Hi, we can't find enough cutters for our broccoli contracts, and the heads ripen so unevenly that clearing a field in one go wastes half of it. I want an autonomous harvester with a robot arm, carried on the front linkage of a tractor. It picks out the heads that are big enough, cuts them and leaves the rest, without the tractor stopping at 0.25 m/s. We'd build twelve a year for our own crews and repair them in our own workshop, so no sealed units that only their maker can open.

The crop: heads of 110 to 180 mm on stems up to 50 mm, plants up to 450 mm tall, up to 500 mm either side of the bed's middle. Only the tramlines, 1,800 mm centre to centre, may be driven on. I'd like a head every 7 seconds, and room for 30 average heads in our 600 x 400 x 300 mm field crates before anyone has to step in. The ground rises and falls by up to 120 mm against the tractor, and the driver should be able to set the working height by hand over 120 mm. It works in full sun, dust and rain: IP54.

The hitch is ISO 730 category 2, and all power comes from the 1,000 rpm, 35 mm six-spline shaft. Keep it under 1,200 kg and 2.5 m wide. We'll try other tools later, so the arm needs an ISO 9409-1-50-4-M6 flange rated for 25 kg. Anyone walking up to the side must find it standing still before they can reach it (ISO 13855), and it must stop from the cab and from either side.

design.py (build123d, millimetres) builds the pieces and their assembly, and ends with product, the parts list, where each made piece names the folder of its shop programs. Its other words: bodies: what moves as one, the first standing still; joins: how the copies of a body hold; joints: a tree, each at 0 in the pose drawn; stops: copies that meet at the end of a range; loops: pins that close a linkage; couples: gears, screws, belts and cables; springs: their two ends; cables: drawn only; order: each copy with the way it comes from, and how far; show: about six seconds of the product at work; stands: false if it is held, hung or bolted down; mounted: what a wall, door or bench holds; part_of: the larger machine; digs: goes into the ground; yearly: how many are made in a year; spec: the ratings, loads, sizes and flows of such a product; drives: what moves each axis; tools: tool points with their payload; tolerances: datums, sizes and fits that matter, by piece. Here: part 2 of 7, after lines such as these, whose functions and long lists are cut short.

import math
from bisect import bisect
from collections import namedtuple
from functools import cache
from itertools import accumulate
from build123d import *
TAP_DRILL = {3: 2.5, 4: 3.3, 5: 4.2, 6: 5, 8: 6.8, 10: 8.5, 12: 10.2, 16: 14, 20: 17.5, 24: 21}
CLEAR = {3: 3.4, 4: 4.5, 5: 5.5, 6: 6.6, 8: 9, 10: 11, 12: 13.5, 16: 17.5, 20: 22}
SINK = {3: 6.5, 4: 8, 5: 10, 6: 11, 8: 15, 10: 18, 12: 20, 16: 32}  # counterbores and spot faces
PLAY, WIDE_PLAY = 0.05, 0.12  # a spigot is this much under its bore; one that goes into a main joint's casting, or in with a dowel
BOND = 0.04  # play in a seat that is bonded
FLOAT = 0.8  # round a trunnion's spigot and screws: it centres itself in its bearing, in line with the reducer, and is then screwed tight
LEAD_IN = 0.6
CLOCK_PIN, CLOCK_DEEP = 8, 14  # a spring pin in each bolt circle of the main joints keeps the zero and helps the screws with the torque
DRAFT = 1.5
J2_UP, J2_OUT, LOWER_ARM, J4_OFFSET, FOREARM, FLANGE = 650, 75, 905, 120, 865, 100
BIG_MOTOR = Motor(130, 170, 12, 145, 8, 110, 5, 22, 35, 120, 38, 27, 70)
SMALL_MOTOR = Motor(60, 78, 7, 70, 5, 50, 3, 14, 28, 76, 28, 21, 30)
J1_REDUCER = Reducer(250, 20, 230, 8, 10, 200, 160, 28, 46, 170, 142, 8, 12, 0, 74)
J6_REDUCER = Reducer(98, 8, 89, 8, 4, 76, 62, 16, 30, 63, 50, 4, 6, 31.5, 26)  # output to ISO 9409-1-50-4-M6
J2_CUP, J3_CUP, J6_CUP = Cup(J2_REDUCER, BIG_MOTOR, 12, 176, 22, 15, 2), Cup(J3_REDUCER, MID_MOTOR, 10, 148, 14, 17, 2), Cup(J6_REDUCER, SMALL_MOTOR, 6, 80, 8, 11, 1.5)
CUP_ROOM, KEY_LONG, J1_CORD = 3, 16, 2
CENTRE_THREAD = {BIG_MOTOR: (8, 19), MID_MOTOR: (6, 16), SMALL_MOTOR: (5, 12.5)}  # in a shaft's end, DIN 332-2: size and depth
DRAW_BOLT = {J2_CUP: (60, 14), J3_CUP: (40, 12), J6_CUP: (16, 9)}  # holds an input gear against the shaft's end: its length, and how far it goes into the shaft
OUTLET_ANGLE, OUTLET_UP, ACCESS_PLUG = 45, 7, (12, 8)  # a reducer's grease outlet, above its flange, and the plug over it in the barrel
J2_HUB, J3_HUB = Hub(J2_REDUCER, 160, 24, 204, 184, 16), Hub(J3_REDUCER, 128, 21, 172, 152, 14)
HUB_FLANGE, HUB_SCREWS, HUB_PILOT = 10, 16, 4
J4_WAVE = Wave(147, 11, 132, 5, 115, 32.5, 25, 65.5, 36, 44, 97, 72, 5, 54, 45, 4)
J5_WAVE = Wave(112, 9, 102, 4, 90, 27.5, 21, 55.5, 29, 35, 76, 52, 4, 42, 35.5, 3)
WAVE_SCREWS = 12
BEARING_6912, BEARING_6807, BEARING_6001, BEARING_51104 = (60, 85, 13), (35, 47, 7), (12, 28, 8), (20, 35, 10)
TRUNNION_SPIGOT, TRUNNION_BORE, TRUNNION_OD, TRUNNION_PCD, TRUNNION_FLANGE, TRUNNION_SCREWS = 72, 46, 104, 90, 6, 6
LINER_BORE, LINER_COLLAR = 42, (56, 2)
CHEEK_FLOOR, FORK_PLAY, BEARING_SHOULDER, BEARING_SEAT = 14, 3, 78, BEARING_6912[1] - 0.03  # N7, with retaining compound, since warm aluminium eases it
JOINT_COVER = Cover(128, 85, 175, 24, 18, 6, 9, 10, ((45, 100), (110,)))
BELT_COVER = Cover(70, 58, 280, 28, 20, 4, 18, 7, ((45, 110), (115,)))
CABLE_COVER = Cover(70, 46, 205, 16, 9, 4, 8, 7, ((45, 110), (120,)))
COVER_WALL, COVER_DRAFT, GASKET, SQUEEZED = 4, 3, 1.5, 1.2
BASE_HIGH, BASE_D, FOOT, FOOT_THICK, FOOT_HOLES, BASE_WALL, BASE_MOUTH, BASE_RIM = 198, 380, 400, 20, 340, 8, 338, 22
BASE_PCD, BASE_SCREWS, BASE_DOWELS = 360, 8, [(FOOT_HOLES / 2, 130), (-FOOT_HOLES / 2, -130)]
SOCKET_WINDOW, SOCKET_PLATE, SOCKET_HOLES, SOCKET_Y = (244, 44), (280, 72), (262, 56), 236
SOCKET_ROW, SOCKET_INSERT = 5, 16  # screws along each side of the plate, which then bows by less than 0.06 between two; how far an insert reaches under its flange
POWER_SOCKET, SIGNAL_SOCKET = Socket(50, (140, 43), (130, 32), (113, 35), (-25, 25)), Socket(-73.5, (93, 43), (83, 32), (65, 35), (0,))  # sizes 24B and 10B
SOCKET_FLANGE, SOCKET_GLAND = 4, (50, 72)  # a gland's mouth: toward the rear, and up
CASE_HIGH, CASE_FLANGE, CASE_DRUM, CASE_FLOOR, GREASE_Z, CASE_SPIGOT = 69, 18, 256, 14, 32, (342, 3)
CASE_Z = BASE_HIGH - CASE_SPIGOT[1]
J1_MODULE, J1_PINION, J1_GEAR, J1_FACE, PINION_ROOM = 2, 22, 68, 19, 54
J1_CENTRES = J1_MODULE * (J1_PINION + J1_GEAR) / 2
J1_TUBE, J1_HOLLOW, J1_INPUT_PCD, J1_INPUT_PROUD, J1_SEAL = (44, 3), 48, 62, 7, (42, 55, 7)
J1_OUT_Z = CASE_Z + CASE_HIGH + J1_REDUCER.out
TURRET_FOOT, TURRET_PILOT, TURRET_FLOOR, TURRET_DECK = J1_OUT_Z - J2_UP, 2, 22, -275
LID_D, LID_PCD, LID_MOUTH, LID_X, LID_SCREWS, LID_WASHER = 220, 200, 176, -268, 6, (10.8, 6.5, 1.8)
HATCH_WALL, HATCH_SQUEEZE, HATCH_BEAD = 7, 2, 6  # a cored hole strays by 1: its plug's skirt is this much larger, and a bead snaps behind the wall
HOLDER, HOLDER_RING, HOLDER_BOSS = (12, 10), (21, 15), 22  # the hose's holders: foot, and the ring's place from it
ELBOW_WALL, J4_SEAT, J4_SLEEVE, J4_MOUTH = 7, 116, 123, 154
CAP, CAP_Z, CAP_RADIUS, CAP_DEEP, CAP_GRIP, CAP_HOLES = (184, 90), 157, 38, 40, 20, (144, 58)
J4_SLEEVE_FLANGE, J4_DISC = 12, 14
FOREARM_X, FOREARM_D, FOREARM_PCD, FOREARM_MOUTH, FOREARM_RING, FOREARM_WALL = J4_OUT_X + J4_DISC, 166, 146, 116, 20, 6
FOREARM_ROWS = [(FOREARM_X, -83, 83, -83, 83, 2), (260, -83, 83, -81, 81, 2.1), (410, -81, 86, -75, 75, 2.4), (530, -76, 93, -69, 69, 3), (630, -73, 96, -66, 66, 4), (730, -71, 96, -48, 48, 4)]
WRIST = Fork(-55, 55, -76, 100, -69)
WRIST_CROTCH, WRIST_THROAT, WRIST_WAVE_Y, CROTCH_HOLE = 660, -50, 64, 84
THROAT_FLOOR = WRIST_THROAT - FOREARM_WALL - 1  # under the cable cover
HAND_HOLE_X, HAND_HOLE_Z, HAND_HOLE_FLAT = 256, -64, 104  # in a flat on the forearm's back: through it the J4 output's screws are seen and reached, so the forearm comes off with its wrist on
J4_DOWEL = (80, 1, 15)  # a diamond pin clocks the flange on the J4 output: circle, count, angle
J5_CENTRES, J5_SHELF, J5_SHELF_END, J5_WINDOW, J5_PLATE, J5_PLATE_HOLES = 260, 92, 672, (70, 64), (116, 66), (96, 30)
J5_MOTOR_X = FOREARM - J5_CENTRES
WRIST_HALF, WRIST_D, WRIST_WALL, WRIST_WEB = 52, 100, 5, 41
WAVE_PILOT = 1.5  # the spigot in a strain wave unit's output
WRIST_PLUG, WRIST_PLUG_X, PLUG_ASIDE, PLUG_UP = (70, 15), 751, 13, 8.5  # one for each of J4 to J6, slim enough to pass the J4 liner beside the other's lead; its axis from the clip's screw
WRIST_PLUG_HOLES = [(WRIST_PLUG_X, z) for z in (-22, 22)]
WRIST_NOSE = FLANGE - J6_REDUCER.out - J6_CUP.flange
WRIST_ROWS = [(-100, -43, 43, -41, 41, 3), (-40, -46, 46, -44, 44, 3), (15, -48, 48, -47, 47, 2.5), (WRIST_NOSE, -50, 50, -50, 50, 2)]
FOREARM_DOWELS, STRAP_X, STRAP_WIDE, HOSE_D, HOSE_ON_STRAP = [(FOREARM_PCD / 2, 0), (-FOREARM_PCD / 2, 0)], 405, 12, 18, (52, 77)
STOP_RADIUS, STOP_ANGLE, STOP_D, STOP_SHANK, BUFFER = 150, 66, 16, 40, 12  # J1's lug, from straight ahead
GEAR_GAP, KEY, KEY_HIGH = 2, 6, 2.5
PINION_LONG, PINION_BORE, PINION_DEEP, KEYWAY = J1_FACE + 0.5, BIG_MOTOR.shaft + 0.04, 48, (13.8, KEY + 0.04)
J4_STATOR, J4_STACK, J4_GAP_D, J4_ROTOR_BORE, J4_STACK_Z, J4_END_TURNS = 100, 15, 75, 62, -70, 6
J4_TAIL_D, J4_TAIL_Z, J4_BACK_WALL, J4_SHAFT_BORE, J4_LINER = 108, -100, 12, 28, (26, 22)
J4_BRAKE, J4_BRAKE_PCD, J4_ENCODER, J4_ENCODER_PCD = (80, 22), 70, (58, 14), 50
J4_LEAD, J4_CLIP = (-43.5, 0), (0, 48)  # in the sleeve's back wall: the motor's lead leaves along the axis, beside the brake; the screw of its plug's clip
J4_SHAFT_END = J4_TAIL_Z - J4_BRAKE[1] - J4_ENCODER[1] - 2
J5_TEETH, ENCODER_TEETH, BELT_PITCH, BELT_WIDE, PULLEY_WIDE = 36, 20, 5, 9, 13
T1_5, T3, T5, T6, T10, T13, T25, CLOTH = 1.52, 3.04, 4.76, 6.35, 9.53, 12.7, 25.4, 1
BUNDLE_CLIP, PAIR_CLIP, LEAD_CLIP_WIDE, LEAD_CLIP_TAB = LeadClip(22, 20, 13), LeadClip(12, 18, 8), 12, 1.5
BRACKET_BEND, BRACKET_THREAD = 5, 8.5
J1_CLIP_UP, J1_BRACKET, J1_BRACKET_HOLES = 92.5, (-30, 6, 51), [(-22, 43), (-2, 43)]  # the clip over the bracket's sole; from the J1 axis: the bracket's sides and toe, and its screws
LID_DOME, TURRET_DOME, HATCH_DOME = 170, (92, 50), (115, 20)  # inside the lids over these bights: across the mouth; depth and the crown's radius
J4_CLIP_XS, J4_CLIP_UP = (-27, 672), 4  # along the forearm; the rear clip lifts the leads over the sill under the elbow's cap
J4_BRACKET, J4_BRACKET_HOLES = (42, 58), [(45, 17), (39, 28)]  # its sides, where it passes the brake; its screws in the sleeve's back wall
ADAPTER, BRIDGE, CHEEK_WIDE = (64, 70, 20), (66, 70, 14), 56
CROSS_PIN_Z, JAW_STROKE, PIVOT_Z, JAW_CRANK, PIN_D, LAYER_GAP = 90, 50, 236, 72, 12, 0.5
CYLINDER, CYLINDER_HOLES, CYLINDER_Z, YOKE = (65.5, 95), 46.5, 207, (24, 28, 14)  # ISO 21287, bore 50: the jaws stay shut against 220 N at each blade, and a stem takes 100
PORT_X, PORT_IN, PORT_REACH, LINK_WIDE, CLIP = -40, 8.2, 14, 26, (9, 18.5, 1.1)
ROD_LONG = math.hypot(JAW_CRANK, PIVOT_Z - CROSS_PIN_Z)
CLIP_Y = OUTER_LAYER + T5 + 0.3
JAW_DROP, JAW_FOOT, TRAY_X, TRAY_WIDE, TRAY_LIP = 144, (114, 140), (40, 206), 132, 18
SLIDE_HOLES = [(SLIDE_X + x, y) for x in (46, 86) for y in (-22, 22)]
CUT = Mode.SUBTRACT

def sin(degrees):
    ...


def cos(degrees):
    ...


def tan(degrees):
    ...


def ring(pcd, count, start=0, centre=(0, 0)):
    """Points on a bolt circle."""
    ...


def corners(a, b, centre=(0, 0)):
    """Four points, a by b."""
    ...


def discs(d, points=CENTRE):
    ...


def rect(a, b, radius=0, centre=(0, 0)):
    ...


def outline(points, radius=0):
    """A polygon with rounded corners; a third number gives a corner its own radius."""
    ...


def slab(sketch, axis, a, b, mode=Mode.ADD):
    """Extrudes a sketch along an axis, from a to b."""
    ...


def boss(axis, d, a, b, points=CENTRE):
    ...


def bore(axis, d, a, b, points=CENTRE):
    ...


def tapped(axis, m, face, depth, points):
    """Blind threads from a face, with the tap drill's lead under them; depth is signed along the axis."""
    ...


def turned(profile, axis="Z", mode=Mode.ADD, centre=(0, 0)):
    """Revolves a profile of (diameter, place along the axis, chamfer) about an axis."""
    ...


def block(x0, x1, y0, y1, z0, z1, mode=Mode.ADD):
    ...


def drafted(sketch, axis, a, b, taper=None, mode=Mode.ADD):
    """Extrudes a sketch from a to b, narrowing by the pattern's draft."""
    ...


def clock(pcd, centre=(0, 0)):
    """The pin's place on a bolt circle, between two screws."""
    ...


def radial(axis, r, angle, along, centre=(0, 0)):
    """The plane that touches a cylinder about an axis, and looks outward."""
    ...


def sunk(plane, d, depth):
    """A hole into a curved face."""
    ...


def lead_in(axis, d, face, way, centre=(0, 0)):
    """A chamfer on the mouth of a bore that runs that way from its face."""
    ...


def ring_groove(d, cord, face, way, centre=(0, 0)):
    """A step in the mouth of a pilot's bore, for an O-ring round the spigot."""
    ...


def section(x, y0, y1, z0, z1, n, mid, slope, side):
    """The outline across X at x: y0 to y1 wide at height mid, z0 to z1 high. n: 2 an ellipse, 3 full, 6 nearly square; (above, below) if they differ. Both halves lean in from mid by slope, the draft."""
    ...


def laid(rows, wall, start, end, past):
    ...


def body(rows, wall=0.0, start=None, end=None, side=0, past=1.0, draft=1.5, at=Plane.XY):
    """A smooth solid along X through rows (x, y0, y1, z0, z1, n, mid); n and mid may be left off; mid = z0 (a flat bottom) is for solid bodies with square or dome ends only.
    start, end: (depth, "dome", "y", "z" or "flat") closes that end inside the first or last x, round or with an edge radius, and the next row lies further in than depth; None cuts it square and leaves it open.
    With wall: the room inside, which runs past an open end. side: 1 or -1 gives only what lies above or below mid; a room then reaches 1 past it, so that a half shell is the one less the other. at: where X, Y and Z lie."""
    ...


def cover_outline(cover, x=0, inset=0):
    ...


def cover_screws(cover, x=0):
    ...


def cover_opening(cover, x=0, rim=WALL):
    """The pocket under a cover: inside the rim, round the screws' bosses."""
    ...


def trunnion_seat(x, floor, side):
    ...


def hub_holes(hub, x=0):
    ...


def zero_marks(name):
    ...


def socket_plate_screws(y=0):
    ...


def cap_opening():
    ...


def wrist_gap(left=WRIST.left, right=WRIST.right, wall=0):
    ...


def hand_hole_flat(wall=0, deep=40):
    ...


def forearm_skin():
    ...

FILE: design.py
@cache
def forearm_room():
    with BuildPart() as room:
        add(body(FOREARM_ROWS, FOREARM_WALL))
        block(FOREARM_X - 5, FOREARM_X + FOREARM_RING, -100, 100, -100, 100, CUT)
        slab(cover_opening(BELT_COVER, FOREARM, FOREARM_WALL), "Y", 20, WRIST.right_seat)
        slab(cover_opening(CABLE_COVER, FOREARM, FOREARM_WALL), "Y", WRIST.left_seat, -20)
        slab(outline(wrist_gap(WRIST.left_floor, WRIST_WAVE_Y, FOREARM_WALL + 1)), "Z", -100, 100, CUT)
        block(J5_MOTOR_X - 90, J5_SHELF_END, J5_SHELF - 11, J5_SHELF, -100, 100, CUT)
        slab(rect(*J5_WINDOW, 10, (J5_MOTOR_X, 0)), "Y", J5_SHELF - 12, J5_SHELF + 1)
        boss("X", FOREARM_MOUTH, FOREARM_X, FOREARM_X + FOREARM_RING + 1)
        boss("X", CROTCH_HOLE, WRIST_CROTCH - 10, WRIST_CROTCH + 1)
        hand_hole_flat(HATCH_WALL)
        boss("Z", CROTCH_HOLE, HAND_HOLE_Z, HAND_HOLE_Z + HATCH_WALL + 1, [(HAND_HOLE_X, 0)])
    return room.part


def make_forearm():
    with BuildPart() as arm:
        add(forearm_skin())
        add(forearm_room(), mode=CUT)
        tapped("X", 6, FOREARM_X, 15, ring(FOREARM_PCD, 8, 22.5))
        bore("X", 6, FOREARM_X, FOREARM_X + 10, FOREARM_DOWELS)
        trunnion_seat(FOREARM, WRIST.left_floor, -1)
        bore("Y", J5_WAVE.body + PLAY, WRIST.right - 1, WRIST_WAVE_Y, [(FOREARM, 0)])
        bore("Y", J5_WAVE.m, WRIST.right - 1, WRIST_WAVE_Y, ring(J5_WAVE.pcd, WAVE_SCREWS, 0, (FOREARM, 0)))
        bore("Y", 5, J5_SHELF - 11, J5_SHELF, corners(*J5_PLATE_HOLES, (J5_MOTOR_X, 0)))
        tapped("Y", BELT_COVER.m, WRIST.right_seat, -8, cover_screws(BELT_COVER, FOREARM))
        tapped("Y", CABLE_COVER.m, WRIST.left_seat, 8, cover_screws(CABLE_COVER, FOREARM))
        tapped("Y", 4, WRIST.left_floor, 9, WRIST_PLUG_HOLES)
        bore("Y", 4, THROAT_FLOOR, WRIST_THROAT, [(J4_CLIP_XS[1], PAIR_CLIP.aside)])
        zero_marks("Forearm")
    return arm.part


@cache
def wrist_skin():
    with BuildPart() as skin:
        add(body(WRIST_ROWS, start=(22, "flat")))
        boss("Y", WRIST_D, -WRIST_HALF, WRIST_HALF)
    return skin.part


@cache
def wrist_room():
    with BuildPart() as room:
        add(body(WRIST_ROWS, WRIST_WALL, start=(22, "flat")))
        block(WRIST_NOSE - 17, WRIST_NOSE + 5, -60, 60, -60, 60, CUT)
        bore("Y", WRIST_D - 2, WRIST_WEB, WRIST_HALF)
        bore("Y", WRIST_D - 2, -WRIST_HALF, -WRIST_HALF + BEARING_6912[2] + 3)
        boss("Y", BEARING_SHOULDER, -WRIST_HALF, -10)
        boss("Y", J5_WAVE.out_pcd + 12, 0, WRIST_WEB)
        block(-60, 0, -38, 0, -8, 8)  # for the motor's cable
        boss("X", J6_CUP.od, 24, WRIST_NOSE)
    return room.part


def make_wrist_housing():
    pilot = J5_WAVE.shaft + 5 - PLAY
    with BuildPart() as wrist:
        add(wrist_skin())
        add(wrist_room(), mode=CUT)
        bore("Y", BEARING_SEAT, -WRIST_HALF, -WRIST_HALF + BEARING_6912[2])
        lead_in("Y", BEARING_SEAT, -WRIST_HALF, 1)
        turned([(0, WRIST_HALF), (pilot, WRIST_HALF), (pilot, WRIST_HALF + WAVE_PILOT, 0.4), (0, WRIST_HALF + WAVE_PILOT)], "Y")
        bore("Y", J5_WAVE.shaft + 2, WRIST_WEB, WRIST_HALF + WAVE_PILOT)
        bore("Y", CLEAR[J5_WAVE.out_m], WRIST_WEB, WRIST_HALF, ring(J5_WAVE.out_pcd, WAVE_SCREWS))
        tapped("X", J6_REDUCER.m, WRIST_NOSE, -12, ring(J6_REDUCER.pcd, J6_REDUCER.count, 22.5))
        zero_marks("Wrist housing")
    return wrist.part


def dish(rim, inside, bosses, deep, edge, boss_d):
    """A cast cover's outside and its hollow: rim on z = 0, drafted walls, a rounded crown and bosses for the screws."""
    with BuildPart() as hollow:
        drafted(inside, "Z", 0, deep - COVER_WALL, COVER_DRAFT)
        fillet(hollow.edges().group_by(Axis.Z)[-1], edge - COVER_WALL)
        for point in bosses:
            turned([(0, 0), (boss_d, 0), (boss_d + 2 * deep * tan(COVER_DRAFT), deep), (0, deep)], mode=CUT, centre=point)
    with BuildPart() as outside:
        drafted(rim, "Z", 0, deep, COVER_DRAFT)
        fillet(outside.edges().group_by(Axis.Z)[-1], edge)
    return outside.part, hollow.part


def cover_casting(cover):
    return dish(cover_outline(cover), cover_outline(cover, 0, COVER_WALL), cover_screws(cover._replace(inset=cover.inset - 1)), cover.deep, cover.edge, SINK[cover.m] + 7)


def cap_casting():
    return dish(rect(*CAP, CAP_RADIUS), rect(CAP[0] - 2 * COVER_WALL, CAP[1] - 2 * COVER_WALL, CAP_RADIUS - COVER_WALL), corners(CAP_HOLES[0] + 3, CAP_HOLES[1] + 3), CAP_DEEP, 20, 20)


def screwed_cover(outside, hollow, screws, m, grip):
    with BuildPart() as cover:
        add(outside)
        add(hollow, mode=CUT)
        bore("Z", CLEAR[m], 0, grip, screws)
        bore("Z", SINK[m], grip, 50, screws)
    return cover.part


@cache
def make_joint_cover():
    return screwed_cover(*cover_casting(JOINT_COVER), cover_screws(JOINT_COVER), JOINT_COVER.m, JOINT_COVER.grip)


def make_belt_cover():
    return screwed_cover(*cover_casting(BELT_COVER), cover_screws(BELT_COVER), BELT_COVER.m, BELT_COVER.grip)


def make_cable_cover():
    return screwed_cover(*cover_casting(CABLE_COVER), cover_screws(CABLE_COVER), CABLE_COVER.m, CABLE_COVER.grip)


def make_elbow_cap():
    return screwed_cover(*cap_casting(), corners(*CAP_HOLES), 5, CAP_GRIP)


# ---------------------------------------------------------------- standard parts

def hexagon(across):
    with BuildSketch() as sketch:
        RegularPolygon(across / 2, 6, major_radius=False)
    return sketch.sketch


KEYS = {3: 2.5, 4: 3, 5: 4, 6: 5, 8: 6, 10: 8, 12: 10, 16: 14}
HEADS = {3: 5.5, 4: 7, 5: 8.5, 6: 10, 8: 13, 10: 16, 12: 18, 16: 24}
FLATS = {4: 7, 6: 10, 8: 13, 10: 16, 20: 30}


@cache
def cap_screw(m, long):
    """ISO 4762."""
    with BuildPart() as screw:
        turned([(0, -long), (m, -long, 0.1 * m), (m, 0), (HEADS[m], 0), (HEADS[m], m, 0.08 * m), (0, m)])
        slab(hexagon(KEYS[m]), "Z", m / 2, m, CUT)
    return screw.part


@cache
def sunk_screw(m, long):
    """ISO 10642."""
    with BuildPart() as screw:
        turned([(0, -long), (m, -long, 0.1 * m), (m, -0.62 * m), (2.24 * m, 0), (0, 0)])
        slab(hexagon({4: 2.5, 5: 3, 6: 4}[m]), "Z", -0.4 * m, 0, CUT)
    return screw.part


@cache
def hex_bolt(m, long):
    """ISO 4017."""
    with BuildPart() as bolt:
        slab(hexagon(FLATS[m]), "Z", 0, {4: 2.8, 8: 5.3, 10: 6.4}[m])
        turned([(0, -long), (m, -long, 0.5), (m, 0), (0, 0)])
    return bolt.part


@cache
def plain_nut(m, high):
    """ISO 4032."""
    with BuildPart() as nut:
        slab(hexagon(FLATS[m]), "Z", 0, high)
        bore("Z", m, 0, high)
    return nut.part


def lock_nut(m):
    """ISO 7040."""
    high, collar = {6: (5.2, 7), 8: (6.8, 9.2), 10: (8.4, 11.4), 20: (18, 24)}[m]
    with BuildPart() as nut:
        slab(hexagon(FLATS[m]), "Z", 0, high)
        turned([(0, high), (0.94 * FLATS[m], high), (0.8 * FLATS[m], collar), (0, collar)])
        bore("Z", m, 0, collar)
    return nut.part


@cache
def tapping_screw():
    with BuildPart() as screw:
        turned([(0, -13), (0.8, -13), (4.2, -9.6), (4.2, 0), (8, 0), (8, 2), (5.2, 3.5), (0, 3.5)])
        slab(rect(4, 0.9) + rect(0.9, 4), "Z", 1.5, 3.5, CUT)
    return screw.part


@cache
def tube_ring(outside, inside, high):
    with BuildPart() as washer:
        boss("Z", outside, 0, high)
        if inside:
            bore("Z", inside, 0, high)
    return washer.part


def spring_pin(d, long):
    """ISO 8752, without its slot."""
    return tube_ring(d, 0.6 * d, long)


@cache
def diamond_pin(d, long, shank):
    """A dowel that is relieved toward its fellow, which lies along x, so that it only clocks. Its shank is ground to p6."""
    with BuildPart() as pin:
        boss("Z", d + (0.02 if d < 10 else 0.03), 0, shank)
        slab(discs(d) & outline([(0.35 * d, 0), (0, d), (-0.35 * d, 0), (0, -d)]), "Z", shank, long)
    return pin.part


@cache
def o_ring(d, cord):
    with BuildPart() as seal:
        Torus((d + cord) / 2, cord / 2)
    return seal.part


@cache
def e_clip():
    """DIN 6799."""
    groove, outside, thick = CLIP
    with BuildPart() as clip:
        slab(discs(outside) - discs(groove) - rect(12, 7.6, 0, (6, 0)), "Z", 0, thick)
    return clip.part


def inner_ring(bearing):
    d, od, wide = bearing
    return tube_ring(d + 0.32 * (od - d), d, wide)


def outer_ring(bearing):
    d, od, wide = bearing
    return tube_ring(od, d + 0.32 * (od - d) + 0.2, wide)


# ---------------------------------------------------------------- servo motors: flange on z = 0, shaft toward +z

@cache
def motor_stator(motor):
    with BuildSketch() as octagon:
        RegularPolygon(motor.square / 2, 8, major_radius=False, rotation=22.5)
    with BuildPart() as stator:
        slab(rect(motor.square, motor.square) & discs(motor.corner), "Z", -motor.flange, 0)
        boss("Z", motor.pilot - PLAY, 0, motor.pilot_high)
        slab(octagon.sketch, "Z", -motor.stator, -motor.flange)
        bore("Z", CLEAR[motor.m], -motor.flange, 0, ring(motor.pcd, 4, 45))
        bore("Z", motor.rotor + 1.2, 10 - motor.stator, -motor.flange - 6)
        bore("Z", motor.shaft + 0.1, -motor.stator, motor.pilot_high)
    return stator.part


@cache
def motor_rotor(motor):
    with BuildPart() as rotor:
        boss("Z", motor.shaft, 8 - motor.stator - motor.brake - motor.encoder, motor.shaft_long)
        boss("Z", motor.rotor, 10.1 - motor.stator, -motor.flange - 6.1)
        slab(shaft_key(motor), "Z", motor.shaft_long - KEY_LONG, motor.shaft_long)
        if motor is BIG_MOTOR:
            boss("Z", motor.shaft + 6, motor.pilot_high + 1, CASE_FLOOR + GEAR_GAP)
        m, deep = CENTRE_THREAD[motor]
        bore("Z", m, motor.shaft_long - deep, motor.shaft_long)
    return rotor.part


def shaft_key(motor):
    """DIN 6885."""
    return rect(motor.shaft / 2 + KEY_HIGH, KEY if motor.shaft > 17 else 5, 0, (motor.shaft / 4 + KEY_HIGH / 2, 0))


@cache
def motor_brake(motor):
    end = -motor.stator - motor.brake
    with BuildPart() as brake:
        turned([(motor.shaft + 0.6, end), (motor.square - 4, end, 2), (motor.square - 4, -motor.stator), (motor.shaft + 0.6, -motor.stator)])
    return brake.part


@cache
def motor_encoder(motor):
    """The encoder's cap, with the socket for power, brake and signal on its side; the small motor has a flying lead there."""
    top = -motor.stator - motor.brake
    end = top - motor.encoder
    with BuildPart() as cap:
        turned([(0, end), (0.6 * motor.square, end, 3), (0.6 * motor.square, top), (0, top)])
        d, reach = (10, 0.3 * motor.square + 3) if motor is SMALL_MOTOR else (16, motor.square / 2 + 5)
        boss("X", d, 0, reach, [(0, top - motor.encoder / 2)])
        bore("Z", motor.shaft + 0.6, end + 7, top)
    return cap.part


# ---------------------------------------------------------------- reducers: the flange seats on z = 0, the output looks toward +z

def grease_outlet(r):
    return radial("Z", r.front / 2, OUTLET_ANGLE, r.flange + OUTLET_UP)


@cache
def reducer_case(r):
    with BuildPart() as case:
        turned([(r.input + 0.9, -r.back), (r.spigot - PLAY, -r.back, 1), (r.spigot - PLAY, 0), (r.od, 0), (r.od, r.flange, 1), (r.front, r.flange), (r.front, r.out - 4, 1), (r.out_d + 0.4, r.out - 4),
                (r.out_d + 0.4, 2), (r.input + 0.9, 2)])
        bore("Z", CLEAR[r.m], 0, r.flange, ring(r.pcd, r.count, 22.5))
        if r is not J6_REDUCER:  # which is greased for life
            bore("Z", CLOCK_PIN, 0, r.flange, clock(r.pcd))
            sunk(grease_outlet(r), 6, 16)
    return case.part


def output_holes(r):
    return ring(r.out_pcd, r.out_count, 180 / r.out_count)


def output_thread(r):
    return 2 * r.out_m - 2


@cache
def reducer_output(r):
    with BuildPart() as carrier:
        turned([(0, 2.2), (r.out_d, 2.2), (r.out_d, r.out, 0.6), (0, r.out)])
        bore("Z", r.input + 0.9, 2, r.out - 14)
        bore("Z", r.pilot or J1_HOLLOW, r.out - (HUB_PILOT + 2 if r.pilot else 14), r.out)
        bore("Z", r.out_m, r.out - output_thread(r), r.out, output_holes(r))
        if r is J6_REDUCER:
            bore("Z", 6, r.out - 8, r.out, [(r.out_pcd / 2, 0)])
        else:
            bore("Z", CLOCK_PIN, r.out - CLOCK_DEEP, r.out, clock(r.out_pcd))
            bore("Z", 6 if r.pilot else J1_SEAL[1], r.out - (14 if r.pilot else J1_SEAL[2]), r.out)  # for the grease nipple, or for the seal on the cable tube
    return carrier.part


def motor_face(cup):
    return -cup.reducer.back - CUP_ROOM - cup.floor


def draw_bolt_seat(cup):
    long, engaged = DRAW_BOLT[cup]
    return motor_face(cup) + cup.motor.shaft_long + long - engaged


@cache
def input_gear(cup):
    """The reducer's own input gear, keyed on the motor's shaft and drawn against its end by a cap screw."""
    r, tip, m = cup.reducer, motor_face(cup) + cup.motor.shaft_long, CENTRE_THREAD[cup.motor][0]
    start = min(-r.back - CUP_ROOM, tip - KEY_LONG - 3)
    with BuildPart() as gear:
        boss("Z", r.input, start, r.out - 15)
        slab(discs(cup.motor.shaft) + shaft_key(cup.motor), "Z", start, tip, CUT)
        bore("Z", CLEAR[m], tip, r.out)
        bore("Z", SINK[m], draw_bolt_seat(cup), r.out)
    return gear.part


def make_j1_input_shaft():
    r, end = J1_REDUCER, -J1_REDUCER.back - J1_INPUT_PROUD
    with BuildPart() as shaft:
        turned([(J1_HOLLOW, end), (r.input, end, 0.5), (r.input, r.out - 15), (J1_HOLLOW, r.out - 15)])
        bore("Z", 5, end, end + 10, ring(J1_INPUT_PCD, 6))
    return shaft.part


def wave_input_end(w):
    return w.out + 1 - w.long


@cache
def wave_housing(w):
    with BuildPart() as case:
        turned([(w.shaft + 0.9, -w.depth), (w.body, -w.depth, 0.8), (w.body, 0), (w.od, 0), (w.od, w.flange), (w.body, w.flange), (w.body, w.out - 1, 0.8), (w.out_d + 0.9, w.out - 1), (w.out_d + 0.9, 2), (w.shaft + 0.9, 2)])
        bore("Z", CLEAR[w.m], 0, w.flange, ring(w.pcd, WAVE_SCREWS))
    return case.part


@cache
def wave_output(w):
    with BuildPart() as disc:
        turned([(w.shaft + 0.9, 2.3), (w.out_d, 2.3), (w.out_d, w.out, 0.5), (w.shaft + 5, w.out), (w.shaft + 5, w.out - 2), (w.shaft + 0.9, w.out - 2)])
        bore("Z", w.out_m, w.out - 1.5 * w.out_m, w.out, ring(w.out_pcd, WAVE_SCREWS))
        if w is J4_WAVE:
            bore("Z", 6, w.out - 7, w.out, ring(*J4_DOWEL))
    return disc.part


@cache
def wave_input(w):
    end = wave_input_end(w)
    with BuildPart() as shaft:
        turned([(w.bore, end), (w.in_d, end), (w.in_d, -w.depth - 0.4), (w.shaft, -w.depth - 0.4), (w.shaft, w.out + 1, 0.5), (w.bore, w.out + 1)])
        bore("Z", w.in_m, end, end + 4.5, ring(w.in_pcd, 6))
    return shaft.part

# ---------------------------------------------------------------- turned parts of the joints

def motor_plate(cup):
    r, motor, face, pilot = cup.reducer, cup.motor, motor_face(cup), cup.od - (PLAY if cup is J6_CUP else WIDE_PLAY)
    with BuildPart() as plate:
        turned([(motor.pilot, face), (pilot, face, LEAD_IN), (pilot, -cup.flange), (r.od, -cup.flange, LEAD_IN), (r.od, 0, LEAD_IN), (r.spigot, 0), (r.spigot, face + cup.floor), (motor.pilot, face + cup.floor)])
        ring_groove(r.spigot, cup.cord, 0, -1)
        ring_groove(motor.pilot, cup.cord, face, 1)
        bore("Z", CLEAR[r.m], -cup.flange, 0, ring(r.pcd, r.count, 22.5))
        tapped("Z", motor.m, face, cup.thread, ring(motor.pcd, 4, 45))
        if cup is not J6_CUP:
            bore("Z", CLOCK_PIN, -cup.flange, 0, clock(r.pcd))
    return plate.part


def make_j2_motor_plate():
    return motor_plate(J2_CUP)


def make_j3_motor_plate():
    return motor_plate(J3_CUP)


def make_j6_motor_plate():
    return motor_plate(J6_CUP)


def drive_hub(hub):
    """z = 0 lies on the reducer's output."""
    r, top = hub.reducer, hub.long + HUB_FLANGE
    with BuildPart() as part:
        turned([(r.pilot - 16, -HUB_PILOT), (r.pilot - PLAY, -HUB_PILOT, LEAD_IN), (r.pilot - PLAY, 0), (hub.spigot - WIDE_PLAY, 0, LEAD_IN), (hub.spigot - WIDE_PLAY, hub.long), (hub.od, hub.long, LEAD_IN), (hub.od, top, LEAD_IN),
                (hub.spigot - 12, top, LEAD_IN), (hub.spigot - 12, hub.web), (r.pilot - 16, hub.web)])
        bore("Z", CLEAR[r.out_m], 0, hub.web, output_holes(r))
        bore("Z", CLEAR[8], hub.long, top, hub_holes(hub))
        bore("Z", CLOCK_PIN, 0, top, clock(r.out_pcd) + clock(hub.pcd))
    return part.part


def make_j2_hub():
    return drive_hub(J2_HUB)


def make_j3_hub():
    return drive_hub(J3_HUB)


TRUNNION_END = -CHEEK_FLOOR - FORK_PLAY - BEARING_6912[2] - 1


@cache
def make_trunnion():
    """z = 0 lies on the cheek's floor; the bearing finds its own place along the journal, where a weak retaining compound holds it."""
    shoulder, journal, spigot = 1 - CHEEK_FLOOR - FORK_PLAY, BEARING_6912[0] - BOND, TRUNNION_SPIGOT - FLOAT
    with BuildPart() as part:
        turned([(TRUNNION_BORE, TRUNNION_END, LEAD_IN), (journal, TRUNNION_END, LEAD_IN), (journal, shoulder), (spigot, shoulder, LEAD_IN), (spigot, 0), (TRUNNION_OD, 0, LEAD_IN),
                (TRUNNION_OD, TRUNNION_FLANGE, LEAD_IN), (TRUNNION_BORE, TRUNNION_FLANGE, LEAD_IN)])
        bore("Z", 5 + FLOAT, 0, TRUNNION_FLANGE, ring(TRUNNION_PCD, TRUNNION_SCREWS))
        bore("Z", 6, 0, TRUNNION_FLANGE, ring(TRUNNION_PCD, TRUNNION_SCREWS // 2, 180 / TRUNNION_SCREWS))  # jacking threads, which draw it out of its bearing
    return part.part


@cache
def make_trunnion_liner():
    """Keeps the cables off the steel."""
    collar, top, snug = LINER_COLLAR[0], TRUNNION_FLANGE + LINER_COLLAR[1], TRUNNION_BORE + 0.09
    with BuildPart() as liner:
        turned([(LINER_BORE, TRUNNION_END, 1), (snug, TRUNNION_END, 0.5), (snug, TRUNNION_FLANGE), (collar, TRUNNION_FLANGE), (collar, top, 0.5), (LINER_BORE, top, 2.5)])
    return liner.part


def stop_post_at():
    return -STOP_RADIUS * sin(STOP_ANGLE), STOP_RADIUS * cos(STOP_ANGLE)


def make_gear_case():
    r, motor, pinion = J1_REDUCER, BIG_MOTOR, (0, J1_CENTRES)
    screws, spigot, step = ring(motor.pcd, 4, 45, pinion), CASE_SPIGOT[0] - WIDE_PLAY, CASE_SPIGOT[1]
    with BuildPart() as case:
        turned([(J1_TUBE[0], 0, LEAD_IN), (spigot, 0, LEAD_IN), (spigot, step), (BASE_D, step, 1), (BASE_D, CASE_FLANGE, 2), (CASE_DRUM, CASE_FLANGE), (CASE_DRUM, CASE_HIGH, 1), (r.spigot, CASE_HIGH),
                (r.spigot, CASE_FLOOR), (J1_TUBE[0], CASE_FLOOR)])
        ring_groove(r.spigot, J1_CORD, CASE_HIGH, -1)
        bore("Z", motor.pilot, 0, motor.pilot_high + 1, [pinion])
        ring_groove(motor.pilot, J1_CORD, 0, 1, pinion)
        bore("Z", PINION_ROOM, 0, PINION_DEEP, [pinion])
        bore("Z", motor.m, 0, CASE_FLANGE, screws)
        bore("Z", CLEAR[10], 0, CASE_FLANGE, ring(BASE_PCD, BASE_SCREWS, 22.5))
        bore("Z", CLEAR[20], 0, CASE_FLANGE, [stop_post_at()])
        for side in (1, -1):
            bore("X", 6, side * CASE_DRUM / 2, side * (CASE_DRUM / 2 - 9), [(0, GREASE_Z)])
        bore("X", TAP_DRILL[6], -CASE_DRUM / 2, CASE_DRUM / 2, [(0, GREASE_Z)])
        tapped("Z", r.m, CASE_HIGH, -22, ring(r.pcd, r.count, 22.5))
        bore("Z", CLOCK_PIN, 0, CASE_FLANGE, clock(BASE_PCD))
        bore("Z", CLOCK_PIN, CASE_HIGH - CLOCK_DEEP, CASE_HIGH, clock(r.pcd))
        zero_marks("Gear case")
    return case.part


STOP_HIGH, STOP_STUD = J1_OUT_Z - CASE_Z - CASE_FLANGE - 6, CASE_FLANGE + 28


def make_stop_post():
    """The turret's lug meets its buffer 2 degrees past each end of J1's range."""
    pilot = CLEAR[20] - WIDE_PLAY
    with BuildPart() as post:
        turned([(0, -STOP_STUD), (20, -STOP_STUD, 1.6), (20, -16), (16.5, -16), (16.5, -11), (pilot, -11, 1), (pilot, 0), (STOP_SHANK, 0, 0.5), (STOP_SHANK, STOP_HIGH - BUFFER, 2), (STOP_D, STOP_HIGH - BUFFER),
                (STOP_D, STOP_HIGH, 1), (0, STOP_HIGH)])
        bore("X", 9, -STOP_SHANK, STOP_SHANK, [(0, 50)])  # for a tommy bar
    return post.part


@cache
def make_grease_nipple():
    """DIN 71412 A."""
    with BuildPart() as nipple:
        slab(hexagon(7), "Z", 0, 3)
        turned([(0, -6), (6, -6), (6, 3), (4.5, 5), (6.5, 7.5), (4, 10), (0, 10)])
    return nipple.part


@cache
def screw_plug(m, long):
    with BuildPart() as plug:
        boss("Z", m, -long, 0)
        slab(hexagon(m / 2), "Z", -long / 2, 0, CUT)
    return plug.part


def make_j1_cable_tube():
    """The seal in the reducer's output runs on it."""
    (d, wall), track = J1_TUBE, J1_SEAL[0] - PLAY
    top = J1_OUT_Z - CASE_Z + TURRET_FLOOR - 4
    with BuildPart() as tube:
        turned([(d - 2 * wall, -3, 1), (d + 4, -3), (d + 4, 0), (d + 0.06, 0), (d + 0.06, CASE_FLOOR), (track, CASE_FLOOR + 3), (track, top, 0.8), (d - 2 * wall, top, 0.8)])
    return tube.part


def make_tube_seal():
    """DIN 3760 A; its lip looks down, to the grease."""
    d, od, high = J1_SEAL
    with BuildPart() as seal:
        turned([(od, 0), (od, high), (d + 2, high), (d + 1.5, 3), (d - 0.3, 1.5), (d + 1, 0.5), (d + 4, 0.5), (d + 4, high - 2), (od - 3, high - 2), (od - 3, 0)])
    return seal.part


def gear_outline(teeth, backlash=0.1):
    pitch = J1_MODULE * teeth / 2
    base, tip, root = pitch * cos(20), pitch + J1_MODULE, pitch - 1.25 * J1_MODULE

    def half(r):
        angle = math.acos(min(base / r, 1))
        return math.degrees((math.pi * J1_MODULE / 2 - backlash) / (2 * pitch) + tan(20) - math.radians(20) - math.tan(angle) + angle)

    start = max(base, root + 0.4 * J1_MODULE)
    radii = [start + (tip - start) * k / 4 for k in range(5)]
    with BuildSketch() as sketch:
        with BuildLine():
            for k in range(teeth):
                mid, step = k * 360 / teeth, 360 / teeth
                at = lambda r, a: (r * cos(a), r * sin(a))
                up, down = [at(r, mid - half(r)) for r in radii], [at(r, mid + half(r)) for r in reversed(radii)]
                Spline(*up)
                Line(up[-1], down[0])
                Spline(*down)
                ThreePointArc(down[-1], at(root, mid + step / 2), at(start, mid + step - half(start)))
        make_face()
    return sketch.sketch


def make_j1_pinion():
    with BuildPart() as pinion:
        slab(gear_outline(J1_PINION), "Z", 0, PINION_LONG)
        bore("Z", PINION_BORE, 0, PINION_LONG)
        slab(rect(*KEYWAY, 0, (KEYWAY[0] / 2, 0)), "Z", 0, PINION_LONG, CUT)
    return pinion.part


def make_pinion_washer():
    with BuildPart() as washer:
        slab(discs(32) - discs(CLEAR[8]), "Z", 0, T3)
    return washer.part


def make_j1_gear():
    with BuildPart() as gear:
        slab(gear_outline(J1_GEAR), "Z", 0, J1_FACE + 2)
        turned([(0, 0), (J1_HOLLOW, 0), (J1_HOLLOW, J1_FACE - 1), (J1_REDUCER.input + PLAY, J1_FACE - 1), (J1_REDUCER.input + PLAY, J1_FACE + 2), (0, J1_FACE + 2)], mode=CUT)
        bore("Z", CLEAR[5], 0, J1_FACE, ring(J1_INPUT_PCD, 6))
        bore("Z", SINK[5], 0, 6, ring(J1_INPUT_PCD, 6))
    return gear.part


def make_j4_sleeve():
    w, wall = J4_WAVE, J4_TAIL_Z + J4_BACK_WALL
    seat, snug = J4_TAIL_Z + BEARING_6807[2], BEARING_6807[1] - 0.015  # M7; the brake shuts the ring in
    with BuildPart() as sleeve:
        turned([(snug, J4_TAIL_Z, LEAD_IN), (J4_TAIL_D, J4_TAIL_Z, 1), (J4_TAIL_D, -w.depth - 6), (J4_SLEEVE - PLAY, -w.depth - 6, LEAD_IN), (J4_SLEEVE - PLAY, -J4_SLEEVE_FLANGE), (w.od, -J4_SLEEVE_FLANGE, LEAD_IN),
                (w.od, 0, LEAD_IN), (w.body + PLAY, 0, LEAD_IN), (w.body + PLAY, -w.depth - 1), (J4_STATOR + PLAY, -w.depth - 1, LEAD_IN), (J4_STATOR + PLAY, J4_STACK_Z), (J4_STATOR - 4, J4_STACK_Z), (J4_STATOR - 4, wall),
                (43, wall), (43, seat), (snug, seat)])
        bore("Z", CLEAR[w.m], -J4_SLEEVE_FLANGE, 0, ring(w.pcd, WAVE_SCREWS))
        bore("Z", 4, J4_TAIL_Z, wall, ring(J4_BRAKE_PCD, 3, 90))
        bore("Z", 7, J4_TAIL_Z, wall, [J4_LEAD])
        tapped("Z", 4, J4_TAIL_Z, BRACKET_THREAD, [J4_CLIP, *J4_BRACKET_HOLES])
    return sleeve.part


def make_j4_shaft():
    w, end, back, journal = J4_WAVE, wave_input_end(J4_WAVE), J4_STACK_Z - 0.5, BEARING_6807[0] + 0.01  # k5
    collar, shoulder = J4_STACK_Z + J4_STACK, J4_TAIL_Z + BEARING_6807[2] + 0.5
    with BuildPart() as shaft:
        turned([(J4_SHAFT_BORE, J4_SHAFT_END, LEAD_IN), (journal, J4_SHAFT_END, LEAD_IN), (journal, shoulder), (journal + 2, shoulder), (journal + 2, back), (J4_ROTOR_BORE - PLAY, back, LEAD_IN), (J4_ROTOR_BORE - PLAY, collar),
                (J4_ROTOR_BORE + 4, collar), (J4_ROTOR_BORE + 4, end + 3, LEAD_IN), (w.in_d + PLAY, end + 3, LEAD_IN), (w.in_d + PLAY, end), (J4_SHAFT_BORE, end)])
        bore("Z", CLEAR[w.in_m], back, end, ring(w.in_pcd, 6))
    return shaft.part


def make_j4_stator():
    top = J4_STACK_Z + J4_STACK
    with BuildPart() as stator:
        turned([(J4_GAP_D, J4_STACK_Z), (J4_GAP_D + 2, J4_STACK_Z - J4_END_TURNS), (J4_STATOR - 5, J4_STACK_Z - J4_END_TURNS, 2), (J4_STATOR - 5, J4_STACK_Z), (J4_STATOR, J4_STACK_Z), (J4_STATOR, top), (J4_STATOR - 5, top),
                (J4_STATOR - 5, top + J4_END_TURNS, 2), (J4_GAP_D + 2, top + J4_END_TURNS), (J4_GAP_D, top)])
    return stator.part


def shaft_unit(size, pcd, count, m):
    """The case of a brake or encoder that sits round the J4 shaft, from z = 0 down."""
    d, long = size
    with BuildPart() as case:
        turned([(BEARING_6807[0] + 8, -long), (d, -long, 1), (d, 0), (BEARING_6807[0] + 8, 0)])
        bore("Z", CLEAR[m], -long, 0, ring(pcd, count, 90))
    return case.part


def make_j4_brake():
    with BuildPart() as brake:
        add(shaft_unit(J4_BRAKE, J4_BRAKE_PCD, 3, 4))
        bore("Z", 62.4, -8, -3)
        bore("Z", 3, -J4_BRAKE[1], 8 - J4_BRAKE[1], ring(J4_ENCODER_PCD, 2, 90))
    return brake.part


def make_j4_brake_disc():
    with BuildPart() as disc:
        turned([(BEARING_6807[0] + BOND, -14), (42, -14), (42, -7.8), (62, -7.8), (62, -3.2), (BEARING_6807[0] + BOND, -3.2)])
    return disc.part


def make_j4_liner():
    d, inside = J4_LINER
    end, top = J4_SHAFT_END - 3 - J4_WAVE.out, J4_DISC
    with BuildPart() as liner:
        turned([(inside, end, 0.6), (d - 0.3, end, 0.4), (d - 0.3, 1), (d + 0.04, 2), (d + 0.04, top), (d + 4, top), (d + 4, top + 3, 0.5), (inside, top + 3, 1)])
    return liner.part


def make_forearm_flange():
    """z = 0 lies on the J4 output."""
    w = J4_WAVE
    with BuildPart() as disc:
        turned([(J4_LINER[0], 2), (w.shaft + 2, 2), (w.shaft + 2, -WAVE_PILOT), (w.shaft + 5 - PLAY, -WAVE_PILOT, 0.4), (w.shaft + 5 - PLAY, 0), (FOREARM_D, 0, 1), (FOREARM_D, J4_DISC, 0.4), (J4_LINER[0], J4_DISC, LEAD_IN)])
        bore("Z", CLEAR[w.out_m], 0, J4_DISC, ring(w.out_pcd, WAVE_SCREWS))
        bore("Z", CLEAR[6], 0, J4_DISC, ring(FOREARM_PCD, 8, 22.5))
        bore("Z", SINK[6], 0, 7, ring(FOREARM_PCD, 8, 22.5))
        bore("Z", 6, 0, J4_DISC, FOREARM_DOWELS + ring(*J4_DOWEL))
        zero_marks("Forearm flange")
    return disc.part


def make_j5_motor_plate():
    with BuildSketch() as slots:
        with Locations(*corners(*J5_PLATE_HOLES)):
            SlotCenterToCenter(4, CLEAR[5])
    with BuildPart() as plate:
        slab(rect(*J5_PLATE, 14) - slots.sketch, "Z", 0, T6)
        bore("Z", SMALL_MOTOR.pilot + 0.2, 0, T6)
        bore("Z", SMALL_MOTOR.m, 0, T6, ring(SMALL_MOTOR.pcd, 4, 45))
    return plate.part


def pulley_d(teeth):
    """Over the teeth of an HTD 5M pulley."""
    return teeth * BELT_PITCH / math.pi - 1.14


def pulley(teeth, hole):
    d = pulley_d(teeth)
    with BuildPart() as wheel:
        slab(discs(d) - discs(3.2, ring(d - 1, teeth)), "Z", 1.5, PULLEY_WIDE - 1.5)
        boss("Z", d + 5, 0, 1.5)
        boss("Z", d + 5, PULLEY_WIDE - 1.5, PULLEY_WIDE)
        slab(hole, "Z", 0, PULLEY_WIDE, CUT)
    return wheel.part


def make_j5_driven_pulley():
    with BuildPart() as wheel:
        add(pulley(J5_TEETH, discs(24)))
        bore("Z", CLEAR[3], 0, PULLEY_WIDE, ring(J5_WAVE.in_pcd, 6))
        bore("Z", SINK[3], 8, PULLEY_WIDE, ring(J5_WAVE.in_pcd, 6))
    return wheel.part


def belt(teeth, centres):
    """Lies on two like pulleys, at x = 0 and x = centres."""
    d = pulley_d(teeth)
    with BuildSketch() as loop:
        with Locations((centres / 2, 0)):
            SlotCenterToCenter(centres, d + 3.6)
            SlotCenterToCenter(centres, d, mode=CUT)
    with BuildPart() as band:
        slab(loop.sketch, "Z", (PULLEY_WIDE - BELT_WIDE) / 2, (PULLEY_WIDE + BELT_WIDE) / 2)
    return band.part


# ---------------------------------------------------------------- gaskets, lids and fittings of the arm

def gasket(rim, opening, screws, m):
    with BuildPart() as part:
        slab(rim - opening, "Z", 0, GASKET)
        bore("Z", CLEAR[m], 0, GASKET, screws)
    return part.part


@cache
def make_joint_gasket():
    return gasket(cover_outline(JOINT_COVER), cover_opening(JOINT_COVER), cover_screws(JOINT_COVER), JOINT_COVER.m)


def make_belt_gasket():
    return gasket(cover_outline(BELT_COVER), cover_opening(BELT_COVER, 0, FOREARM_WALL), cover_screws(BELT_COVER), BELT_COVER.m)


def make_cable_gasket():
    return gasket(cover_outline(CABLE_COVER), cover_opening(CABLE_COVER, 0, FOREARM_WALL), cover_screws(CABLE_COVER), CABLE_COVER.m)


def make_cap_gasket():
    return gasket(rect(*CAP, CAP_RADIUS), cap_opening(), corners(*CAP_HOLES), 5)


@cache
def make_lid_gasket():
    return gasket(discs(LID_D), discs(LID_MOUTH), ring(LID_PCD, LID_SCREWS), 6)


def make_socket_gasket():
    return gasket(rect(*SOCKET_PLATE, 8), rect(*SOCKET_WINDOW, 12), socket_plate_screws(), 5)


def lid_line(dome, out=0):
    """Half of a spun lid's inside, from the crown's middle to the rim; or of the face that lies so far outside it."""
    (deep, crown), r = dome, LID_DOME / 2 + out * tan(45 - DRAFT / 2)
    with BuildLine(mode=Mode.PRIVATE) as line:
        FilletPolyline((0, deep + out), (r - deep * tan(DRAFT), deep + out), (r, out), (LID_D / 2, out), radius=(crown + out, 2 * T3 - out))
    return line.wire()


def spun_lid(dome):
    inside, outside = lid_line(dome), lid_line(dome, T3)
    with BuildPart() as lid:
        with BuildSketch(Plane.XZ):
            with BuildLine():
                add([inside, outside])
                for end in (0, 1):
                    Line(inside @ end, outside @ end)
            make_face()
        revolve(axis=Axis.Z)
        bore("Z", CLEAR[6], 0, T3, ring(LID_PCD, LID_SCREWS))
    return lid.part


def make_service_lid():
    """Over the turret's screws and J1's upper clip; the lower arm passes its crown."""
    return spun_lid(TURRET_DOME)


def make_hatch_lid():
    """Under the J1 motor and J1's lower clip; it ends level with the beams."""
    return spun_lid(HATCH_DOME)


@cache
def lead_clip(size):
    """The leads run along x; its screw is the origin."""
    half, axis = LEAD_CLIP_WIDE / 2, [(size.aside, size.up)]
    with BuildPart() as clip:
        block(-half, half, -half, size.aside, 0, LEAD_CLIP_TAB)
        boss("X", 2 * size.up, -half, half, axis)
        bore("X", size.d, -half, half, axis)
        bore("Z", CLEAR[4], 0, LEAD_CLIP_TAB)
    return clip.part


def j1_bracket_blank():
    """Its sole lies on z = 0, and z is the J1 axis."""
    (left, right, toe), heel = J1_BRACKET, BUNDLE_CLIP.up + T5 + BRACKET_BEND
    with BuildPart() as blank:
        slab(outline([(left, heel, 0), (right, heel, 0), (right, toe), (left, toe)], 6), "Z", 0, T5)
        flange(edge_at((left + right) / 2, heel, T5, 180), right - left, T5, BRACKET_BEND, 90, J1_CLIP_UP + LEAD_CLIP_WIDE / 2 - T5 - BRACKET_BEND)
    return blank.part


@cache
def make_j1_clip_bracket():
    with BuildPart() as bracket:
        add(j1_bracket_blank())
        bore("Z", CLEAR[4], 0, T5, J1_BRACKET_HOLES)
        bore("Y", 4, BUNDLE_CLIP.up, BUNDLE_CLIP.up + T5, [(-BUNDLE_CLIP.aside, J1_CLIP_UP)])
    return bracket.part


J4_TAIL_X, J4_BRACKET_TOP = J4_SEAT + J4_SLEEVE_FLANGE + J4_TAIL_Z, J4_CLIP_UP - PAIR_CLIP.up


def j4_bracket_blank():
    """x is the J4 axis: from its foot on the sleeve's back wall it reaches round the brake and the encoder."""
    (near, far), heel, ankle = J4_BRACKET, J4_TAIL_X - T5 - BRACKET_BEND, J4_BRACKET_TOP + BRACKET_BEND
    rear, front = J4_CLIP_XS[0] - LEAD_CLIP_WIDE / 2, J4_CLIP_XS[0] + LEAD_CLIP_WIDE / 2
    with BuildPart() as blank:
        slab(outline([(rear, -PAIR_CLIP.up), (front, -PAIR_CLIP.up), (front, near, 16), (heel, near, 0), (heel, far, 0), (rear, far, 30)], 3), "Z", J4_BRACKET_TOP - T5, J4_BRACKET_TOP)
        flange(edge_at(heel, (near + far) / 2, J4_BRACKET_TOP, -90), far - near, T5, BRACKET_BEND, 90, T5)
        slab(outline([(near, ankle, 0), (far, ankle, 0), (far, 10), (42, 38), (30, 32), (near, 10)], 4), "X", J4_TAIL_X - T5, J4_TAIL_X)
    return blank.part


def make_j4_clip_bracket():
    with BuildPart() as bracket:
        add(j4_bracket_blank())
        bore("X", CLEAR[4], J4_TAIL_X - T5, J4_TAIL_X, J4_BRACKET_HOLES)
        bore("Z", 4, J4_BRACKET_TOP - T5, J4_BRACKET_TOP, [(J4_CLIP_XS[0], PAIR_CLIP.aside)])
    return bracket.part


def socket_screws():
    return [p for socket in (POWER_SOCKET, SIGNAL_SOCKET) for p in corners(*socket.holes, (socket.x, 0))]


def make_socket_plate():
    with BuildPart() as plate:
        slab(rect(*SOCKET_PLATE, 8) - [rect(*socket.cut_out, 2, (socket.x, 0)) for socket in (POWER_SOCKET, SIGNAL_SOCKET)], "Z", 0, T10)
        bore("Z", CLEAR[5], 0, T10, socket_plate_screws())
        bore("Z", 4, 0, T10, socket_screws())
    return plate.part


def connector(socket):
    """A bulkhead housing with its hood on, the lever shut and the glands toward +y; the flange seats on z = 0."""
    (long, wide), (out, up) = socket.flange, SOCKET_GLAND
    with BuildPart() as unit:
        slab(rect(long, wide, 4), "Z", 0, SOCKET_FLANGE)
        slab(rect(socket.cut_out[0] - 1, socket.cut_out[1] - 1, 2), "Z", -SOCKET_INSERT, 0)
        slab(rect(long - 22, wide, 4), "Z", 0, 100)
        fillet(unit.edges().group_by(Axis.Z)[-1], 3)
        slab(rect(long - 22, 8, 2, (0, wide / 2 + 2)), "Z", 14, 40)
        boss("Y", 34, 0, out, [(x, up) for x in socket.glands])
        bore("Z", CLEAR[4], 0, SOCKET_FLANGE, corners(*socket.holes))
    return unit.part


@cache
def make_wrist_plug():
    """Both halves, mated, along x in their clip; its screw is the origin."""
    (long, d), axis = WRIST_PLUG, (PLUG_ASIDE, PLUG_UP)
    with BuildPart() as plug:
        turned([(0, -long / 2), (d, -long / 2, 2), (d, long / 2, 2), (0, long / 2)], "X", centre=axis)
        boss("X", d + 1.6, -6, 6, [axis])
        block(-6, 6, -5, PLUG_ASIDE, 0, 3)
        bore("Z", CLEAR[4], 0, 3)
    return plug.part


@cache
def make_hose_holder():
    """The hose slides in its ring, along x."""
    (d, high), out = HOLDER, HOLDER_RING[0]
    with BuildPart() as holder:
        boss("Z", d, 0, high)
        block(-d / 2 + 1, d / 2 - 1, 0, out, high - 4, high)
        boss("X", HOSE_D + 11, -d / 2, d / 2, [HOLDER_RING])
        bore("X", HOSE_D + 1, -d / 2, d / 2, [HOLDER_RING])
        bore("Z", CLEAR[6], 0, high)
    return holder.part


@cache
def make_hatch_plug():
    """Drawn free; its rim lies on z = 0."""
    d, skirt, tip = CROTCH_HOLE, CROTCH_HOLE + HATCH_SQUEEZE, -2 * HATCH_WALL
    with BuildPart() as plug:
        turned([(0, 2), (d + 8, 2, 1), (d + 8, 0), (skirt, 0), (skirt, -HATCH_WALL), (d + HATCH_BEAD, -HATCH_WALL - 1), (d - 2, tip), (d - 8, tip), (d - 8, -1), (0, -1)])
    return plug.part


def make_beacon_base():
    with BuildPart() as base:
        turned([(7, -10), (12, -10), (12, 0), (21, 0), (21, 6), (68, 6, 3), (68, 36), (7, 36)])
    return base.part


def make_beacon_lens():
    with BuildPart() as lens:
        boss("Z", 66, 36, 94)
        fillet(lens.edges().sort_by(Axis.Z)[-1], 30)
    return lens.part


def make_hose_strap():
    """Round the forearm and the hose that lies on it."""
    row = min(laid(FOREARM_ROWS, 0, None, None, 1), key=lambda r: abs(r[0] - STRAP_X))
    skin = Face(Wire(section(0, *row[1:], tan(DRAFT), 0).edges()))
    points = [(p.Y, p.Z) for p in skin.outer_wire().positions([k / 90 for k in range(90)])] + ring(HOSE_D - 1, 24, 0, HOSE_ON_STRAP)

    def loop(out):
        reach = [max(y * cos(a) + z * sin(a) for y, z in points) + out for a in range(0, 360, 10)]
        return outline([((reach[k] * sin(10 * k + 10) - reach[(k + 1) % 36] * sin(10 * k)) / sin(10), (reach[(k + 1) % 36] * cos(10 * k) - reach[k] * cos(10 * k + 10)) / sin(10)) for k in range(36)])

    with BuildPart() as strap:
        slab(loop(2) - loop(0.5), "X", -STRAP_WIDE / 2, STRAP_WIDE / 2)
    return strap.part


# ---------------------------------------------------------------- sheet metal and cloth

def flange(edge, wide, thick, radius, angle, long):
    """A bend and its flange. The plane's x runs along the edge, y out of the sheet, z from its inside face to the side it folds to."""
    def at(r, a, run=0):
        return r * sin(a) + run * cos(a), radius - r * cos(a) + run * sin(a)

    outer = radius + thick
    with BuildSketch() as profile:
        with BuildLine():
            ThreePointArc(at(radius, 0), at(radius, angle / 2), at(radius, angle))
            Polyline(at(radius, angle), at(radius, angle, long), at(outer, angle, long), at(outer, angle))
            ThreePointArc(at(outer, angle), at(outer, angle / 2), at(outer, 0))
            Line(at(outer, 0), at(radius, 0))
        make_face()
    extrude(edge * (Plane.YZ * profile.sketch), amount=wide / 2, both=True)


def edge_at(x, y, z, turn):
    """The edge of a sheet that folds up, its outward way turned about z from +y."""
    return Plane((x, y, z), x_dir=(cos(turn), sin(turn), 0), z_dir=(0, 0, 1))


def folds_back(x, y, turn):
    """An edge of a sheet that lies on z = 0 and folds toward -z."""
    return Plane((x, y, 0), x_dir=(-cos(turn), -sin(turn), 0), z_dir=(0, 0, -1))


def countersunk(m, top, points, way=1):
    for point in points:
        turned([(0, top), (2.24 * m, top), (CLEAR[m], top - way * (1.12 * m - CLEAR[m] / 2)), (CLEAR[m], top - way * 30), (0, top - way * 30)], mode=CUT, centre=point)


# ---------------------------------------------------------------- the cutting hand

CHEEK_SCREWS = [(side * x, z) for x, z in ((19, ADAPTER[2] / 2), (11, CYLINDER_Z + BRIDGE[2] / 2)) for side in (-1, 1)]
VALVE_HOLES, HOSE_GLAND = [(y, ADAPTER[2] / 2) for y in (-7, 7)], (52, 70)


def make_tool_adapter():
    """Fits ISO 9409-1-50-4-M6."""
    long, wide, high = ADAPTER
    with BuildPart() as adapter:
        slab(rect(long, wide), "Z", 0, high)
        turned([(0, -HUB_PILOT), (J6_REDUCER.pilot - WIDE_PLAY, -HUB_PILOT, LEAD_IN), (J6_REDUCER.pilot - WIDE_PLAY, 0), (0, 0)])
        bore("Z", CLEAR[6], 0, high, output_holes(J6_REDUCER))
        bore("Z", SINK[6], high - 8, high, output_holes(J6_REDUCER))
        bore("Z", 6, 0, high, [(J6_REDUCER.out_pcd / 2, 0)])
        for side in (1, -1):
            tapped("Y", 5, side * wide / 2, -side * 9, CHEEK_SCREWS[:2])
        tapped("X", 4, -long / 2, 9, VALVE_HOLES)
    return adapter.part


def make_cylinder_bridge():
    long, wide, high = BRIDGE
    with BuildPart() as bridge:
        slab(rect(long, wide), "Z", 0, high)
        bore("Z", CLEAR[8], 0, high, corners(CYLINDER_HOLES, CYLINDER_HOLES))
        for side in (1, -1):
            tapped("Y", 5, side * wide / 2, -side * 9, [(x, z - CYLINDER_Z) for x, z in CHEEK_SCREWS[2:]])
    return bridge.part


@cache
def make_hand_cheek():
    half = CHEEK_WIDE / 2
    with BuildSketch() as shape:
        add(outline([(-half, 0, 3), (half, 0, 3), (half, PIVOT_Z - 12, 8), (10, PIVOT_Z + 13, 8), (-10, PIVOT_Z + 13, 8), (-half, PIVOT_Z - 12, 8)]))
        with Locations((0, CROSS_PIN_Z - JAW_STROKE / 2)):
            SlotCenterToCenter(JAW_STROKE + 2, PIN_D + 0.4, rotation=90, mode=CUT)
        with Locations((0, CYLINDER_Z - CYLINDER[1] / 2)):
            RectangleRounded(30, 70, 10, mode=CUT)
    with BuildPart() as cheek:
        slab(shape.sketch, "Z", 0, T5)
        bore("Z", PIN_D, 0, T5, [(0, PIVOT_Z)])
        countersunk(5, T5, CHEEK_SCREWS)
    return cheek.part


@cache
def make_hand_pin():
    d, end, groove, far = PIN_D - PLAY, CLIP_Y + 4, CLIP[0], CLIP_Y + CLIP[2] + 0.1
    half = [(d, CLIP_Y), (groove, CLIP_Y), (groove, far), (d, far), (d, end, LEAD_IN), (0, end)]
    with BuildPart() as pin:
        turned([(p[0], -p[1], *p[2:]) for p in reversed(half)] + half)
    return pin.part


def make_rod_yoke():
    """z = 0 is the cross pin; the stud goes into the cylinder's rod."""
    d, long, shoulder = YOKE
    with BuildPart() as yoke:
        turned([(0, shoulder - long), (d, shoulder - long, 1), (d, shoulder, 0.5), (7.7, shoulder), (7.7, shoulder + 3), (10, shoulder + 3), (10, shoulder + 14, 1), (0, shoulder + 14)])
        bore("Y", PIN_D, -d, d)
    return yoke.part


@cache
def make_push_rod():
    with BuildSketch() as shape:
        with Locations((ROD_LONG / 2, 0)):
            SlotCenterToCenter(ROD_LONG, LINK_WIDE)
    with BuildPart() as rod:
        slab(shape.sketch, "Z", 0, T5)
        bore("Z", PIN_D, 0, T5, [(0, 0), (ROD_LONG, 0)])
    return rod.part


@cache
def make_jaw_arm():
    (inner, outer), half = JAW_FOOT, LINK_WIDE / 2
    with BuildPart() as arm:
        slab(outline([(-half, -half, 12), (JAW_CRANK + 18, -half, 30), (outer, 52, 30), (outer, JAW_DROP), (inner, JAW_DROP), (inner, 62, 20), (JAW_CRANK + 8, half, 20), (-half, half, 12)]), "Z", 0, T5)
        bore("Z", PIN_D, 0, T5, [(0, 0), (JAW_CRANK, 0)])
    return arm.part

@cache
def make_jaw_tray():
    """The head rests on z = 0; the lips fold toward +z."""
    (near, far), half = TRAY_X, TRAY_WIDE / 2
    with BuildPart() as tray:
        slab(outline([(near - 16, -half), (far, -half), (far, half), (near - 16, half), (near - 16, half - 14, 6), (near + 4, 0, 40), (near - 16, 14 - half, 6)]), "Z", -T3, 0)
        for side in (1, -1):
            flange(edge_at((near - 16 + far) / 2, side * half, 0, 90 - 90 * side), far - near + 16, T3, 4, 90, TRAY_LIP)
        bore("Z", CLEAR[4], -T3, 0, SLIDE_HOLES)
    return tray.part


PAD_X = JAW_FOOT[0] - T3
